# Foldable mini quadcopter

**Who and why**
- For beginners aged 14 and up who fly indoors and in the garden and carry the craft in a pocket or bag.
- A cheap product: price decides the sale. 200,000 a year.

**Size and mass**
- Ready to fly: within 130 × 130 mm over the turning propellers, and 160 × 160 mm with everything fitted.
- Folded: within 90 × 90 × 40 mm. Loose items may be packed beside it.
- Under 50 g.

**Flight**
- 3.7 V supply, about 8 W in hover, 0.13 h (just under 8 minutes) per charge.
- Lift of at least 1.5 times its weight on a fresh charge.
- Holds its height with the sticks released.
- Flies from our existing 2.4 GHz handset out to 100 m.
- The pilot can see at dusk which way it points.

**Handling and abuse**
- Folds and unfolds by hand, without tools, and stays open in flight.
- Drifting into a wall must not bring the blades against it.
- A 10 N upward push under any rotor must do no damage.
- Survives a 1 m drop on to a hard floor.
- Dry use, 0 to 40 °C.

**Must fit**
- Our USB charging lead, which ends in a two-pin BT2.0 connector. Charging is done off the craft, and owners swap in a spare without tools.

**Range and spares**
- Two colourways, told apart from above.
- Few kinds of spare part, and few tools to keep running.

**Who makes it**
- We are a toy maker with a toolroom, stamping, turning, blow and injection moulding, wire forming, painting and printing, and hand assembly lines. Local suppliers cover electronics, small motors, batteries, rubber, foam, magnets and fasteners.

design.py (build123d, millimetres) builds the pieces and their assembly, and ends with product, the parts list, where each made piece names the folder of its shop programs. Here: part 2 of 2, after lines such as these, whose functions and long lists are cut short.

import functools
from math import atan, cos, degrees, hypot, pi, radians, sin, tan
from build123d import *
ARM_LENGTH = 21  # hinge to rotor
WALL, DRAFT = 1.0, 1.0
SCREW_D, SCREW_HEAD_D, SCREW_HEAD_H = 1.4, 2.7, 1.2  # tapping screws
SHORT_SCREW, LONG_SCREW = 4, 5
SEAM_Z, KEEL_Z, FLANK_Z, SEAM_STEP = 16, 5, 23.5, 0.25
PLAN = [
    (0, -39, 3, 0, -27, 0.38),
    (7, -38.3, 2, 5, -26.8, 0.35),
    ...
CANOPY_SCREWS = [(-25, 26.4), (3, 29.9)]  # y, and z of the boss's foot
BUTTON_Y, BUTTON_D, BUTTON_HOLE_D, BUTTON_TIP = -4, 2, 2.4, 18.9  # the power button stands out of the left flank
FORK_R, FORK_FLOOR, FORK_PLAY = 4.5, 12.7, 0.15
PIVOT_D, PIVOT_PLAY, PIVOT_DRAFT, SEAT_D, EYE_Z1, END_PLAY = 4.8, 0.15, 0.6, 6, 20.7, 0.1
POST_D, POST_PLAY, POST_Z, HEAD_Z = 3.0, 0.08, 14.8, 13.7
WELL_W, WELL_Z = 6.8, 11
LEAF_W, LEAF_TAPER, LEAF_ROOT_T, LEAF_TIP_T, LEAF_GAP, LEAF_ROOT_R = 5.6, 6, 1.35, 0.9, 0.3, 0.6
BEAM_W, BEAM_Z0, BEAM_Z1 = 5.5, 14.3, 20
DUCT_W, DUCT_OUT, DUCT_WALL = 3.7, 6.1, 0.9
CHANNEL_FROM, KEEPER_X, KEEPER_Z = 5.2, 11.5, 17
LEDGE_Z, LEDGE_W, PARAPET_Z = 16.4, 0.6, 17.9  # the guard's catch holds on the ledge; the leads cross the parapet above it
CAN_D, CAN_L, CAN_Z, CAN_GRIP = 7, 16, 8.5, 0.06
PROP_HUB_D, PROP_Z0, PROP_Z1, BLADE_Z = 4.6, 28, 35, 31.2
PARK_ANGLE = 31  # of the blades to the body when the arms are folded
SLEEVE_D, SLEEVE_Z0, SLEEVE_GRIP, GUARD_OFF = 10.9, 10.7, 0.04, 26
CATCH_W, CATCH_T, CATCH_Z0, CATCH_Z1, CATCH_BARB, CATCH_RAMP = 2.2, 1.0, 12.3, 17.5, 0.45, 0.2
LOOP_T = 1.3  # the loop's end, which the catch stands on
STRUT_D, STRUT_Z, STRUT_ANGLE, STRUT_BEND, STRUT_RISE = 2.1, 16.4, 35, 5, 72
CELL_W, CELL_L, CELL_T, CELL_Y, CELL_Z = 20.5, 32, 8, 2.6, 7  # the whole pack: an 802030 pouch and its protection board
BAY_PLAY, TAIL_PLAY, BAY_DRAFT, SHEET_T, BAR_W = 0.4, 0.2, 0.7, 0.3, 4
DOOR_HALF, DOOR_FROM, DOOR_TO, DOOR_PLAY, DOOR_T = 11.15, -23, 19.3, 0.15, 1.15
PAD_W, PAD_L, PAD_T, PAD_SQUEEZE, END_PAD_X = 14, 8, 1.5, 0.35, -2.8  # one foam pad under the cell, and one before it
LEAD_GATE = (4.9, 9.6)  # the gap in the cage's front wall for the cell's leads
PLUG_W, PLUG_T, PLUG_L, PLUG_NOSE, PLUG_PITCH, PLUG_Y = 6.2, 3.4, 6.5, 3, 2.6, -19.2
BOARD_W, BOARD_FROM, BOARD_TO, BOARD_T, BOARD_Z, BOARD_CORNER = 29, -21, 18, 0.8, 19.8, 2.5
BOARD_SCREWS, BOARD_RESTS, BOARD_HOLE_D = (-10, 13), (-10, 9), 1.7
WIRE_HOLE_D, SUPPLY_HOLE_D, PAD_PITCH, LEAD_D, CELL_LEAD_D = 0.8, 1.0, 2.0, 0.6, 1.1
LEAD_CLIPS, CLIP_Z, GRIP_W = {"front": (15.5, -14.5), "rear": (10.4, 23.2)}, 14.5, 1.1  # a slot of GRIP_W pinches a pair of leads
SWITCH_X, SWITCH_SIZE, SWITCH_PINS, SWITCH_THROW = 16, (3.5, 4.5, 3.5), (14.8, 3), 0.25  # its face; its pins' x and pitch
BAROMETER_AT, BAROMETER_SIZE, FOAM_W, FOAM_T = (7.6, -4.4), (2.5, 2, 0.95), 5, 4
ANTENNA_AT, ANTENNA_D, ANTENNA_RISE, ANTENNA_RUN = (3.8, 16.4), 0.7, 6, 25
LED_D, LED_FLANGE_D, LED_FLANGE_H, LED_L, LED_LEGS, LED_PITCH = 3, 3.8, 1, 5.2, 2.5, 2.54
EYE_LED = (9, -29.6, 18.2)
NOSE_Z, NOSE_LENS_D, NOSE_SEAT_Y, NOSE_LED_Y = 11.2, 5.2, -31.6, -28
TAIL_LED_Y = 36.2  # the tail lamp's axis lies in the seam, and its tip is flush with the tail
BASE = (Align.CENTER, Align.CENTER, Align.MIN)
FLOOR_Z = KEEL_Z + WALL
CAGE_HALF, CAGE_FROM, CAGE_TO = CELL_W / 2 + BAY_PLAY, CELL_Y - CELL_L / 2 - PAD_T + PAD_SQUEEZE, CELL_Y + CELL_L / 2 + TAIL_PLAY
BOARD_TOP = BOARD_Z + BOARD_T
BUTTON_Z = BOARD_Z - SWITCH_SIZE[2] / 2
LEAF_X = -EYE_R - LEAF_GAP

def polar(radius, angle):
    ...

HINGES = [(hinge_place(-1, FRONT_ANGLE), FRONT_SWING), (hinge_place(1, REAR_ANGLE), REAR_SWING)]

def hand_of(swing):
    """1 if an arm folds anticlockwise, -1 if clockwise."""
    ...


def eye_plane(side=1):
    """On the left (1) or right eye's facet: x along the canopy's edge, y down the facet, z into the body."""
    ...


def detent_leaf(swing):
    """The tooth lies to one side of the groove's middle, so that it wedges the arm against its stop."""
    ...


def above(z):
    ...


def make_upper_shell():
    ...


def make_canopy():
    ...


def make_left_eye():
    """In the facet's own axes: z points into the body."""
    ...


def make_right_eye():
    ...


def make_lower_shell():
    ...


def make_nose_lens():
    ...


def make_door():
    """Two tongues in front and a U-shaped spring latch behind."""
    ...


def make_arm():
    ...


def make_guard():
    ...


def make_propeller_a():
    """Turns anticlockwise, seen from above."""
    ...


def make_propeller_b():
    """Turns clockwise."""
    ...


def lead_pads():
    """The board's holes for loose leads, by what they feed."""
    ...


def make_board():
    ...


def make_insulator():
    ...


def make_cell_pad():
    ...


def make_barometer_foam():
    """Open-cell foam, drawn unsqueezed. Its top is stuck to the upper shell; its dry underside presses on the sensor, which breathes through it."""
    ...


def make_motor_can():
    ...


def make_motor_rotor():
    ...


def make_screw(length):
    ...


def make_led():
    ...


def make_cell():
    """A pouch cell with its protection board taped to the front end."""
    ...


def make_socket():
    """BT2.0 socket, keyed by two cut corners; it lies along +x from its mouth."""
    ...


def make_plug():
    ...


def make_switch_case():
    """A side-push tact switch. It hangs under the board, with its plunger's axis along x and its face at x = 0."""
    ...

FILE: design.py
def make_switch_plunger():
    with BuildPart() as plunger:
        with BuildSketch(Plane.YZ.offset(-SWITCH_SIZE[0] / 2)):
            Circle(BUTTON_D / 2)
        extrude(amount=SWITCH_SIZE[0] / 2 + BUTTON_TIP - SWITCH_X)
        fillet(plunger.edges().sort_by(Axis.X)[-1], 0.3)
        with BuildSketch(Plane.YZ.offset(-SWITCH_SIZE[0] / 2)):
            Circle(BUTTON_D / 2 + 0.4)
        extrude(amount=0.5)
    return plunger.part


def make_barometer():
    with BuildPart() as sensor:
        Box(*BAROMETER_SIZE, align=BASE)
    return sensor.part


def make_antenna():
    """A quarter-wave wire that rises from the board and runs forward under the canopy."""
    with BuildPart() as antenna:
        with BuildLine(Plane.YZ) as path:
            FilletPolyline((0, -0.4), (0, ANTENNA_RISE), (-ANTENNA_RUN, ANTENNA_RISE), radius=2)
        with BuildSketch(Plane.XY.offset(-0.4)):
            Circle(ANTENNA_D / 2)
        sweep(path=path.line)
    return antenna.part


# ---- The four corners: name, side (1 is left), hinge, swing, propeller, blade's angle from +x
def corner(name, side, hinge, propeller, blade):
    place, swing = hinge
    x, y, _ = place.position
    angle = place.orientation.Z if side > 0 else 180 - place.orientation.Z
    arm = Pos(side * x, y) * Rot(0, 0, angle)
    pod = arm * Pos(ARM_LENGTH, 0)
    return dict(name=name, side=side, arm=arm, pod=pod, swing=side * swing, propeller=propeller, blade=blade, rotor=Pos(pod.position) * Rot(0, 0, blade))


CORNERS = [
    corner("front left", 1, HINGES[0], "Propeller B-1", 42),
    corner("front right", -1, HINGES[0], "Propeller A-1", 127),
    corner("rear left", 1, HINGES[1], "Propeller A-2", 139),
    corner("rear right", -1, HINGES[1], "Propeller B-2", 42),
]

if __name__ == "__main__":
    arm, guard, can, rotor, led, pad = make_arm(), make_guard(), make_motor_can(), make_motor_rotor(), make_led(), make_cell_pad()
    short_screw, long_screw, upward = make_screw(SHORT_SCREW), make_screw(LONG_SCREW), Rot(180, 0, 0)
    assembly = Compound(children=[
        Location() * make_lower_shell(),  # Lower shell-1
        Location() * make_upper_shell(),  # Upper shell-1
        Location() * make_canopy(),  # Canopy-1
        eye_plane(1).location * make_left_eye(),  # Left eye-1
        eye_plane(-1).location * make_right_eye(),  # Right eye-1
        Location() * make_nose_lens(),  # Nose lens-1
        Location() * make_door(),  # Battery door-1
        *[c["arm"] * arm for c in CORNERS],  # Arm
        *[c["pod"] * guard for c in CORNERS],  # Guard
        *[c["pod"] * Pos(0, 0, CAN_Z) * can for c in CORNERS],  # Motor can
        *[c["pod"] * Pos(0, 0, CAN_Z) * rotor for c in CORNERS],  # Motor rotor
        *[c["rotor"] * make_propeller_a() for c in CORNERS if "A" in c["propeller"]],  # Propeller A
        *[c["rotor"] * make_propeller_b() for c in CORNERS if "B" in c["propeller"]],  # Propeller B
        Pos(0, 0, BOARD_Z) * make_board(),  # Flight board-1
        Pos(0, PLUG_Y, FLOOR_Z) * make_socket(),  # Cell socket-1
        Pos(0, PLUG_Y, FLOOR_Z) * make_plug(),  # Cell plug-1
        Pos(SWITCH_X, BUTTON_Y, BUTTON_Z) * make_switch_case(),  # Switch case-1
        Pos(SWITCH_X, BUTTON_Y, BUTTON_Z) * make_switch_plunger(),  # Switch plunger-1
        Pos(*ANTENNA_AT, BOARD_Z) * make_antenna(),  # Antenna-1
        Pos(*BAROMETER_AT, BOARD_TOP) * make_barometer(),  # Barometer-1
        Pos(*BAROMETER_AT, BOARD_TOP) * make_barometer_foam(),  # Barometer foam-1
        Pos(0, CELL_Y, CELL_Z + CELL_T) * make_insulator(),  # Insulator-1
        Pos(0, CELL_Y, CELL_Z) * make_cell(),  # Cell-1
        Pos(0, CELL_Y, FLOOR_Z) * pad,  # Cell pad-1
        Pos(END_PAD_X, CAGE_FROM, KEEL_Z) * Rot(-90 - BAY_DRAFT, 0, 0) * Pos(0, KEEL_Z - CELL_Z - CELL_T / 2) * pad,  # Cell pad-2
        *[Pos(s * EYE_LED[0], *EYE_LED[1:]) * led for s in (1, -1)],  # Eye lamp
        Pos(0, NOSE_LED_Y, NOSE_Z) * Rot(90, 0, 0) * led,  # Headlamp-1
        Pos(0, TAIL_LED_Y, SEAM_Z) * Rot(-90, 0, 0) * led,  # Tail lamp-1
        *[c["arm"] * Pos(0, 0, HEAD_Z) * upward * long_screw for c in CORNERS],  # Hinge screw
        *[Pos(0, y, z - WALL) * upward * short_screw for y, z in CANOPY_SCREWS],  # Canopy screw
        *[Pos(0, y, BOARD_TOP) * short_screw for y in BOARD_SCREWS],  # Board screw
    ])

    def point(place, *at):
        return [round(v, 3) for v in (place * Pos(*at)).position]

    def moulded(folder, material, finish):
        return {"folder": folder, "material": material, "finish": finish}

    def way(place, *along):
        return [round(b - a, 3) for a, b in zip(point(place, 0, 0, 0), point(place, *along))]

    def lead(d, colour, *spots):
        return {"d": d, "finish": f"{colour} plastic", "through": [["frame", [round(v, 3) for v in at], list(along)] for at, along in spots]}

    def into_board(name, k):
        """Motor and lamp leads come over the board's edge and enter their holes from above."""
        return (*lead_pads()[name][k], BOARD_TOP), DOWN

    def motor_lead(c, k):
        """Lead k of a motor: up the duct, over the parapet, through the keeper, and round the hinge's seat on its closed side.
        Inside the body a loop gives the 7 mm that folding draws; then come the clip and the board."""
        place, hand, side, end = c["arm"], hand_of(c["swing"]), c["side"], c["name"].split()[0]
        apart, radius = (0.5 - k) * LEAD_D, SEAT_D / 2 + 0.35 + LEAD_D * k
        y, low, high, duct = hand * apart, FORK_FLOOR + 0.5, BEAM_Z1 - WALL - 0.35, ARM_LENGTH - CAN_D / 2 - 0.5

        def round_seat(angle):
            return (*polar(radius, -hand * angle), low), (*polar(1, -hand * (angle + 90)), 0)

        on_arm = [((ARM_LENGTH - 1, y, CAN_Z), (-0.7, 0, -0.7)), ((duct + 1.8, y, CAN_Z - 0.8), (-1, 0, 0)), ((duct, y, CAN_Z + 1), UP), ((duct, y, high - 1.8), UP),
                  ((duct - 1.8, y, high), (-1, 0, 0)), ((KEEPER_X, y, high), (-1, 0, 0)), ((CHANNEL_FROM + 3, y, BEAM_Z0 + 1.4), (-0.5, 0, -0.9)),
                  ((CHANNEL_FROM + 0.2, y - hand * 0.3, low + 0.2), (-1, -hand * 0.4, -0.2)), round_seat(40)]
        on_frame = [round_seat(90), ((LEAF_X - LEAF_ROOT_T, -hand * radius, low), (-1, 0, 0))]
        (x, clip_y), top = LEAD_CLIPS[end], BOARD_TOP + 2.4
        pad_x, pad_y = lead_pads()[f"{end} left"][k]
        x += apart
        inside = {
            "front": [((12.2 + apart, -24.4, 10.8), (-0.2, 0.2, -1)), ((12.2 + apart, -22, 7.6), (0.1, 1, 0)), ((12.8 + apart, -19.4, 7.6), (0.3, 1, 0)), ((14.4 + apart, -17.2, 11.6), (0.3, 0, 1)), ((x, clip_y - 0.5, CLIP_Z), (0, 1, 0)),
                      ((x, clip_y + 2.6, CLIP_Z + 2.3), UP), ((x, clip_y + 2.6, BOARD_TOP), UP), ((pad_x + 0.8 + apart, pad_y + 1.8, top + 0.7 * k), (-0.5, -0.9, 0))],
            "rear": [((7.6 + apart, 30.4 - apart, 13.6), (-1, -0.3, 0.1)), ((5.2 + apart, 28, 14), (0, -1, 0)), ((8, 26 + apart, CLIP_Z), (1, -0.2, 0)), ((x, clip_y + 0.5, CLIP_Z), (0, -1, 0)),
                     ((x, clip_y - 2.6, CLIP_Z + 2.3), UP), ((x + 0.4, clip_y - 3, BOARD_TOP), (0.1, -0.2, 1)), ((pad_x - 0.3, pad_y + 2.2, top + 0.7 * (1 - k)), (0.1, -1, 0))],
        }[end]
        colours = ("red", "blue") if "B" in c["propeller"] else ("white", "black")
        wire = lead(LEAD_D, colours[k], *[((side * at[0], *at[1:]), (side * along[0], *along[1:])) for at, along in inside], into_board(c["name"], k))
        wire["through"][:0] = [[body, point(place, *at), way(place, *along)] for body, spots in ((f"{c['name']} arm", on_arm), ("frame", on_frame)) for at, along in spots]
        return wire

    def over_front_edge(name, k):
        x, y = lead_pads()[name][k]
        return ((x, y - 4.2, BOARD_Z - 2.5), UP), ((x, y - 4.2, BOARD_TOP), UP), ((x, y - 2.1, BOARD_TOP + 2.1), (0, 1, 0)), into_board(name, k)

    def eye_lead(side, k):
        sx, s, (x, y, z) = (1 if side == "left" else -1), 2 * k - 1, EYE_LED
        return lead(LEAD_D, ("red", "black")[k], ((sx * (x + s * LED_PITCH / 2), y, z - LED_LEGS), DOWN), ((sx * (x + s * 0.4), y + 2, z - LED_LEGS - 2.4), (0, 1, 0)),
                    ((sx * (x + s * 0.4), y + 3.8, z - LED_LEGS - 2.4), (0, 1, 0)), *over_front_edge(f"{side} eye", k))

    def nose_lead(k):
        return lead(LEAD_D, ("red", "black")[k], (((k - 0.5) * LED_PITCH, NOSE_LED_Y + LED_LEGS, NOSE_Z), (0, 1, 0)), *over_front_edge("nose", k))

    def tail_lead(k):
        x, y = lead_pads()["tail"][k]
        return lead(LEAD_D, ("red", "black")[k], (((k - 0.5) * LED_PITCH, TAIL_LED_Y - LED_LEGS, SEAM_Z), (0, -1, 0)),
                    ((x, y + 2.1, BOARD_TOP + 2.1), (0, -1, 0)), into_board("tail", k))

    def u_turn(k, side, z):
        """A supply lead's turn from height z down into the back of the socket (1) or plug (-1)."""
        y, low = PLUG_Y + (k - 0.5) * PLUG_PITCH, FLOOR_Z + PLUG_T / 2
        return ((side * PLUG_L, y, z), (side, 0, 0)), ((side * (PLUG_L + (z - low) / 2), y, (z + low) / 2), DOWN), ((side * PLUG_L, y, low), (-side, 0, 0))

    def socket_lead(k):
        """28 mm: drawn out, it brings the socket clear below the belly, where two fingers hold it."""
        (x, y), z = lead_pads()["supply"][k], BOARD_Z - 3.4
        return lead(CELL_LEAD_D, ("red", "black")[k], ((x, y, BOARD_Z), DOWN), ((x + 3.4, PLUG_Y + (k - 0.5) * PLUG_PITCH, z), (1, 0, 0)), *u_turn(k, 1, z))

    def cell_lead(k):
        """About as long as the cell, which comes out of its bay before it is unplugged."""
        x, y, z = LEAD_GATE[1] - 1.2 - 2.3 * k, PLUG_Y + (k - 0.5) * PLUG_PITCH, CELL_Z + CELL_T - 0.7
        return lead(CELL_LEAD_D, ("red", "black")[k], ((x, CELL_Y - CELL_L / 2, z - 0.6), (0, -1, 0)), ((x, y + 3.4, z - 0.6), (0, -1, 0)), ((x - 3.4, y, z - 0.4), (-1, 0, 0)), *u_turn(k, -1, z))

    def leaf_box(c):
        box = (detent_leaf(c["swing"]) & above(BEAM_Z0 + 0.1)).moved(c["arm"]).bounding_box()
        return [[round(v, 2) for v in corner] for corner in (box.min + Vector(-0.02, -0.02, 0), box.max + Vector(0.02, 0.02, 0.05))]

    def each(joint, value):
        return {f"{c['name']} {joint}": value(c) for c in CORNERS}

    def parked(c):
        """The rotor's turn that lays its blades along the body when the arm is folded."""
        return (90 + c["side"] * PARK_ANGLE - c["blade"] - c["swing"] + 90) % 180 - 90

    def spun(turns):
        return each("rotor", lambda c: parked(c) + 360 * turns * (1 if "A" in c["propeller"] else -1))

    def put(names, come_from, travel):
        return {"put": names, "from": come_from, "travel": travel}

    def four(name):
        return [f"{name}-{n}" for n in range(1, 5)]

    BLACK, FROSTED, UP, DOWN = "#25252d plastic", "#e2e6f0 translucent plastic", [0, 0, 1], [0, 0, -1]
    MOTOR = "coreless DC motor 7 x 16, 3.7 V 4 W, 50000 rpm, 1 mm shaft, with leads; half of them clockwise (red plus, blue minus), half anticlockwise (white plus, black minus)"
    SWITCH = "tact switch, side push, 4.5 x 3.5, 2 mm plunger, 1.6 N, 12 V 50 mA"
    numbered = list(enumerate(CORNERS, 1))
    product = {
        "name": "DM92 folding mini quadcopter",
        "yearly": 200000,
        "pieces": {
            "Lower shell": moulded("lower_shell", "ABS", BLACK),
            "Upper shell": moulded("upper_shell", "ABS", BLACK),
            "Canopy": moulded("canopy", "ABS", "#dc1f1c plastic"),
            "Left eye": moulded("left_eye", "PS", FROSTED),
            "Right eye": moulded("right_eye", "PS", FROSTED),
            "Nose lens": moulded("nose_lens", "PS", FROSTED),
            "Battery door": moulded("battery_door", "ABS", BLACK),
            "Arm": moulded("arm", "ABS", BLACK),
            "Guard": moulded("guard", "PP", BLACK),
            "Propeller A": moulded("propeller_a", "PP", "#33343f plastic"),
            "Propeller B": moulded("propeller_b", "PP", "#33343f plastic"),
            "Flight board": {"folder": "flight_board", "material": "FR4", "finish": "green plastic"},
            "Insulator": {"folder": "insulator", "material": "PET", "finish": "clear"},
            "Cell pad": {"folder": "cell_pad", "material": "foam", "finish": "black foam"},
            "Barometer foam": {"folder": "barometer_foam", "material": "foam", "finish": "black foam"},
            "Motor can": {"bought": MOTOR, "material": "steel", "finish": "nickel", "grams": 2.5},
            "Motor rotor": {"bought": MOTOR, "material": "steel", "finish": "steel", "grams": 0.13},
            "Cell": {"bought": "lithium-polymer cell 802030, 3.7 V 300 mAh 25C, with protection board and thermistor, 8 x 20.5 x 32 overall", "material": "aluminium", "finish": "aluminium", "grams": 8.3},
            "Cell plug": {"bought": "plug BT2.0, two pins, 9 A, on the cell's 24 AWG lead", "material": "PA6", "finish": "white plastic", "grams": 0.25},
            "Cell socket": {"bought": "socket BT2.0, two pins, 9 A, on a 24 AWG pigtail", "material": "PA6", "finish": "white plastic", "grams": 0.25},
            "Switch case": {"bought": SWITCH, "material": "steel", "finish": "nickel", "grams": 0.12},
            "Switch plunger": {"bought": SWITCH, "material": "PA6", "finish": "#b5803a plastic", "grams": 0.02},
            "Barometer": {"bought": "pressure sensor BMP280", "material": "steel", "finish": "nickel", "grams": 0.01},
            "Antenna": {"bought": "2.4 GHz wire antenna, 31 mm", "material": "copper", "finish": "white plastic", "grams": 0.04},
            "Eye lamp": {"bought": "red and blue flashing LED, 3 mm, 3 V 10 mA", "material": "epoxy", "finish": "#7fb8ff plastic", "grams": 0.1},
            "Headlamp": {"bought": "white LED, 3 mm, 3 V 10 mA", "material": "epoxy", "finish": "white plastic", "grams": 0.1},
            "Tail lamp": {"bought": "green LED, 3 mm, 3 V 10 mA", "material": "epoxy", "finish": "#6fdc8c plastic", "grams": 0.1},
            "Hinge screw": {"bought": f"TAPPING {SCREW_D}x{LONG_SCREW}"},
            "Canopy screw": {"bought": f"TAPPING {SCREW_D}x{SHORT_SCREW}"},
            "Board screw": {"bought": f"TAPPING {SCREW_D}x{SHORT_SCREW}"},
        },
        "bodies": {
            "frame": ["Lower shell-1"],
            "switch": ["Switch plunger-1"],
            **{f"{c['name']} arm": [f"Arm-{n}", f"Motor can-{n}"] for n, c in numbered},
            **{f"{c['name']} propeller": [f"Motor rotor-{n}", c["propeller"]] for n, c in numbered},
            **{f"{c['name']} guard": [f"Guard-{n}"] for n, c in numbered},
        },
        "joins": [
            *[[f"Motor can-{n}", f"Arm-{n}", "press"] for n, c in numbered],
            *[[f"Motor rotor-{n}", c["propeller"], "press"] for n, c in numbered],
            *[[lamp, "Lower shell-1", "glue"] for lamp in ("Eye lamp-1", "Eye lamp-2", "Headlamp-1", "Tail lamp-1")],
            *[[eye, "Upper shell-1", "glue"] for eye in ("Left eye-1", "Right eye-1")],
            ["Nose lens-1", "Lower shell-1", "glue"],
            *[[part, "Flight board-1", "solder"] for part in ("Switch case-1", "Antenna-1", "Barometer-1")],
            ["Cell plug-1", "Cell socket-1", "press"],  # it holds by its contacts' friction, and is pulled for charging
            ["Barometer foam-1", "Upper shell-1", "glue"],
            ["Insulator-1", "Lower shell-1", "glue"],
            ["Cell pad-1", "Battery door-1", "glue"],
            ["Cell pad-2", "Lower shell-1", "glue"],
            ["Battery door-1", "Lower shell-1", "snap"],
        ],
        "joints": [
            *[{"name": f"{c['name']} fold", "type": "hinge", "on": "frame", "moves": f"{c['name']} arm", "at": point(c["arm"], 0, 0, SEAM_Z), "axis": UP, "range": sorted([0, c["swing"]]),
               "after": {f"{c['name']} guard off": GUARD_OFF, f"{c['name']} rotor": parked(c)}, "holds_by": [f"Arm-{n}", f"{c['name']} detent"]} for n, c in numbered],
            *[{"name": f"{c['name']} rotor", "type": "hinge", "on": f"{c['name']} arm", "moves": f"{c['name']} propeller", "at": point(c["pod"], 0, 0, BLADE_Z), "axis": UP} for c in CORNERS],
            *[{"name": f"{c['name']} guard off", "type": "slide", "on": f"{c['name']} arm", "moves": f"{c['name']} guard", "at": point(c["pod"], 0, 0, STRUT_Z), "axis": DOWN, "range": [0, GUARD_OFF],
               "comes_out": True, "lifted": True, "holds_by": [f"{c['name']} catch", f"Arm-{n}"]} for n, c in numbered],
            {"name": "power", "type": "slide", "on": "frame", "moves": "switch", "at": [SWITCH_X, BUTTON_Y, BUTTON_Z], "axis": [-1, 0, 0], "range": [0, SWITCH_THROW], "holds_by": ["Switch plunger-1", "Switch case-1"]},
        ],
        "stops": [{"joint": f"{c['name']} fold", "at": at, "between": [f"Arm-{n}", "Upper shell-1"]} for n, c in numbered for at in (0, c["swing"])],
        # A detent's leaf (6.2 N/mm) presses with 1.4 N in its groove and 2.9 N, at 0.8% strain, on the rim. It lets go at 20 to 30 mN m, or about 1.2 N on the pod,
        # with 1% strain for that moment, against its motor's 1.2 mN m; in a crash the arm folds. A guard's catch (4.7 N/mm) holds about 5 N.
        "limbs": [
            *[{"name": f"{c['name']} detent", "of": "Lower shell-1", "box": leaf_box(c), "at": point(c["arm"], LEAF_X - LEAF_ROOT_T / 2, 0, WELL_Z),
               "axis": way(c["arm"], 0, -1, 0), "range": [0, 3.9]} for c in CORNERS],
            *[{"name": f"{c['name']} catch", "of": f"Guard-{n}", "box": [[-DUCT_OUT - 0.2 - LOOP_T, -CATCH_W / 2 - 0.2, CATCH_Z0 + 0.05], [LEDGE_W - DUCT_OUT, CATCH_W / 2 + 0.2, CATCH_Z1 + 0.1]],
               "at": point(c["pod"], -DUCT_OUT - 0.1 - CATCH_T / 2, 0, CATCH_Z0), "axis": way(c["pod"], 0, -1, 0), "range": [0, 6.5]} for n, c in numbered],
        ],
        "followers": [{"joint": f"{c['name']} {limb}", "between": [f"{c['name']} {limb}", f"Arm-{n}"], "toward": -1} for n, c in numbered for limb in ("detent", "catch")],
        # Direct drive, 0.71 mN m/A and 1.1 ohm: hover takes 20000 rpm and 0.56 mN m. Full throttle lifts 1.7 times the craft's weight on a fresh cell (26500 rpm)
        # and 1.45 times at 3.5 V, with the sag of cell and leads. The peak, 1.7 A, is drawn while a rotor speeds up.
        "drives": [{"joint": f"{c['name']} rotor", "by": [f"Motor can-{n}", f"Motor rotor-{n}"], "rated": 0.0006, "peak": 0.0012, "speed": 159000} for n, c in numbered],
        "balances": True,
        # VBAT, 3.7 V, 2.1 A on average in hover, 5.6 A at full throttle and 6.8 A at the peak, from the cell (7.5 A) by its lead, the 9 A plug and the pigtail to J1: the four motors,
        #   on low-side MOSFETs Q1 to Q4 with flywheel diodes, each by its own pair of leads to J2 to J5; the eye lamps (J6, J7), headlamp (J8) and tail lamp (J9), 40 mA on Q5; and the on-off chip.
        # The motors return through the shunt R14. By it the controller holds their sum to 6.8 A, and stops them when a rotor is blocked for 0.3 s.
        # +3V0, 35 mA from the regulator: controller, inertial sensor and barometer (I2C), and the transceiver (SPI) with its antenna.
        # The button carries only microamps: it toggles the on-off chip, which enables the regulator. It is also the stop: with +3V0 off the gates are pulled low
        #   and all four drives are cut, whatever the controller does. There are no brakes or encoders.
        "cables": [
            *[motor_lead(c, k) for c in CORNERS for k in (0, 1)],
            *[eye_lead(side, k) for side in ("left", "right") for k in (0, 1)],
            *[lamp_lead(k) for lamp_lead in (nose_lead, tail_lead) for k in (0, 1)],
            *[supply(k) for supply in (socket_lead, cell_lead) for k in (0, 1)],
        ],
        "order": [
            {"put": ["Lower shell-1"]},
            put(["Nose lens-1"], [0, -1, 0], 12),
            {"put": ["Headlamp-1"], "path": [[0, 7, 0], [0, 0, 25]]},
            put(["Eye lamp-1", "Eye lamp-2", "Tail lamp-1"], UP, 12),
            put(["Insulator-1"], DOWN, 20),
            {"put": ["Cell pad-2"], "path": [[0, 2, 0], [0, 0, -20]]},
            # Clockwise motors go front left and rear right, under the propellers B. Each arm stays on its sleeve; its leads are pressed into their clip and left hanging over the rim.
            *[step for n, c in numbered for step in (
                {"group": f"arm {n}", "steps": [{"put": [f"Arm-{n}"]}, put([f"Motor can-{n}", f"Motor rotor-{n}"], UP, 20)]},
                put([f"@arm {n}"], UP, 30),
            )],
            {"group": "board", "steps": [
                {"put": ["Flight board-1"]},
                put(["Switch case-1", "Switch plunger-1"], DOWN, 8),
                put(["Antenna-1", "Barometer-1"], UP, 8),
            ]},
            # The board comes with its pigtail. It goes in tilted, button first; once it is screwed down, the motors' and lamps' leads are soldered from above, plus to the square pad.
            {"put": ["@board"], "turn": {"at": [PLAN[6][0] - 0.7, BUTTON_Y, BUTTON_Z], "axis": [0, 1, 0], "angle": 8}, "path": [[-3, 0, 0.42], [0, 0, 20]]},
            put(["Board screw-1", "Board screw-2"], UP, 12),
            {"group": "top", "steps": [
                {"put": ["Upper shell-1"]},
                put(["Left eye-1"], list(-eye_plane().z_dir), 8),
                put(["Right eye-1"], list(-eye_plane(-1).z_dir), 8),
                put(["Canopy-1"], UP, 15),
                put(["Canopy screw-1", "Canopy screw-2"], DOWN, 20),
                put(["Barometer foam-1"], DOWN, 20),
            ]},
            put(["@top"], UP, 25),
            put(four("Hinge screw"), DOWN, 15),
            # The craft lies on its back. Plug and socket are joined outside it and tucked in before the cell.
            {"group": "plugs", "steps": [{"put": ["Cell socket-1"]}, put(["Cell plug-1"], [-1, 0, 0], 6)]},
            put(["@plugs"], DOWN, 15),
            put(["Cell-1"], DOWN, 20),
            {"group": "door", "steps": [{"put": ["Battery door-1"]}, put(["Cell pad-1"], UP, 10)]},
            {"put": ["@door"], "turn": {"at": [0, DOOR_FROM, FLOOR_Z], "axis": [1, 0, 0], "angle": -16}, "path": [[0, 2.5, -0.7], [0, 0, -10]]},
            put([c["propeller"] for c in CORNERS], UP, 10),
            put(four("Guard"), DOWN, GUARD_OFF),
        ],
        "show": [
            {"move": {"power": SWITCH_THROW}, "seconds": 0.15},
            {"move": {"power": 0}, "light": True, "seconds": 0.15},
            {"move": spun(8), "seconds": 2.7, "steady": True},
            {"move": {"power": SWITCH_THROW}, "seconds": 0.15},
            {"move": {"power": 0, **each("guard off", lambda c: GUARD_OFF)}, "light": False, "seconds": 0.6},
            *[{"move": {f"{c['name']} fold": c["swing"] * folded for c in CORNERS if end in c["name"]}, "seconds": 0.7} for end, folded in (("front", 1), ("rear", 1), ("rear", 0), ("front", 0))],
            {"move": each("guard off", lambda c: 0), "seconds": 0.6},
        ],
        "spec": {"size": [130, 130, None], "grams": 41, "volts": 3.7, "watts": 8, "run_hours": 0.13,
                 "loads": [{"on": "Arm-1", "newtons": 10, "way": UP, "at": point(CORNERS[0]["pod"], 0, 0, 0)}]},
    }
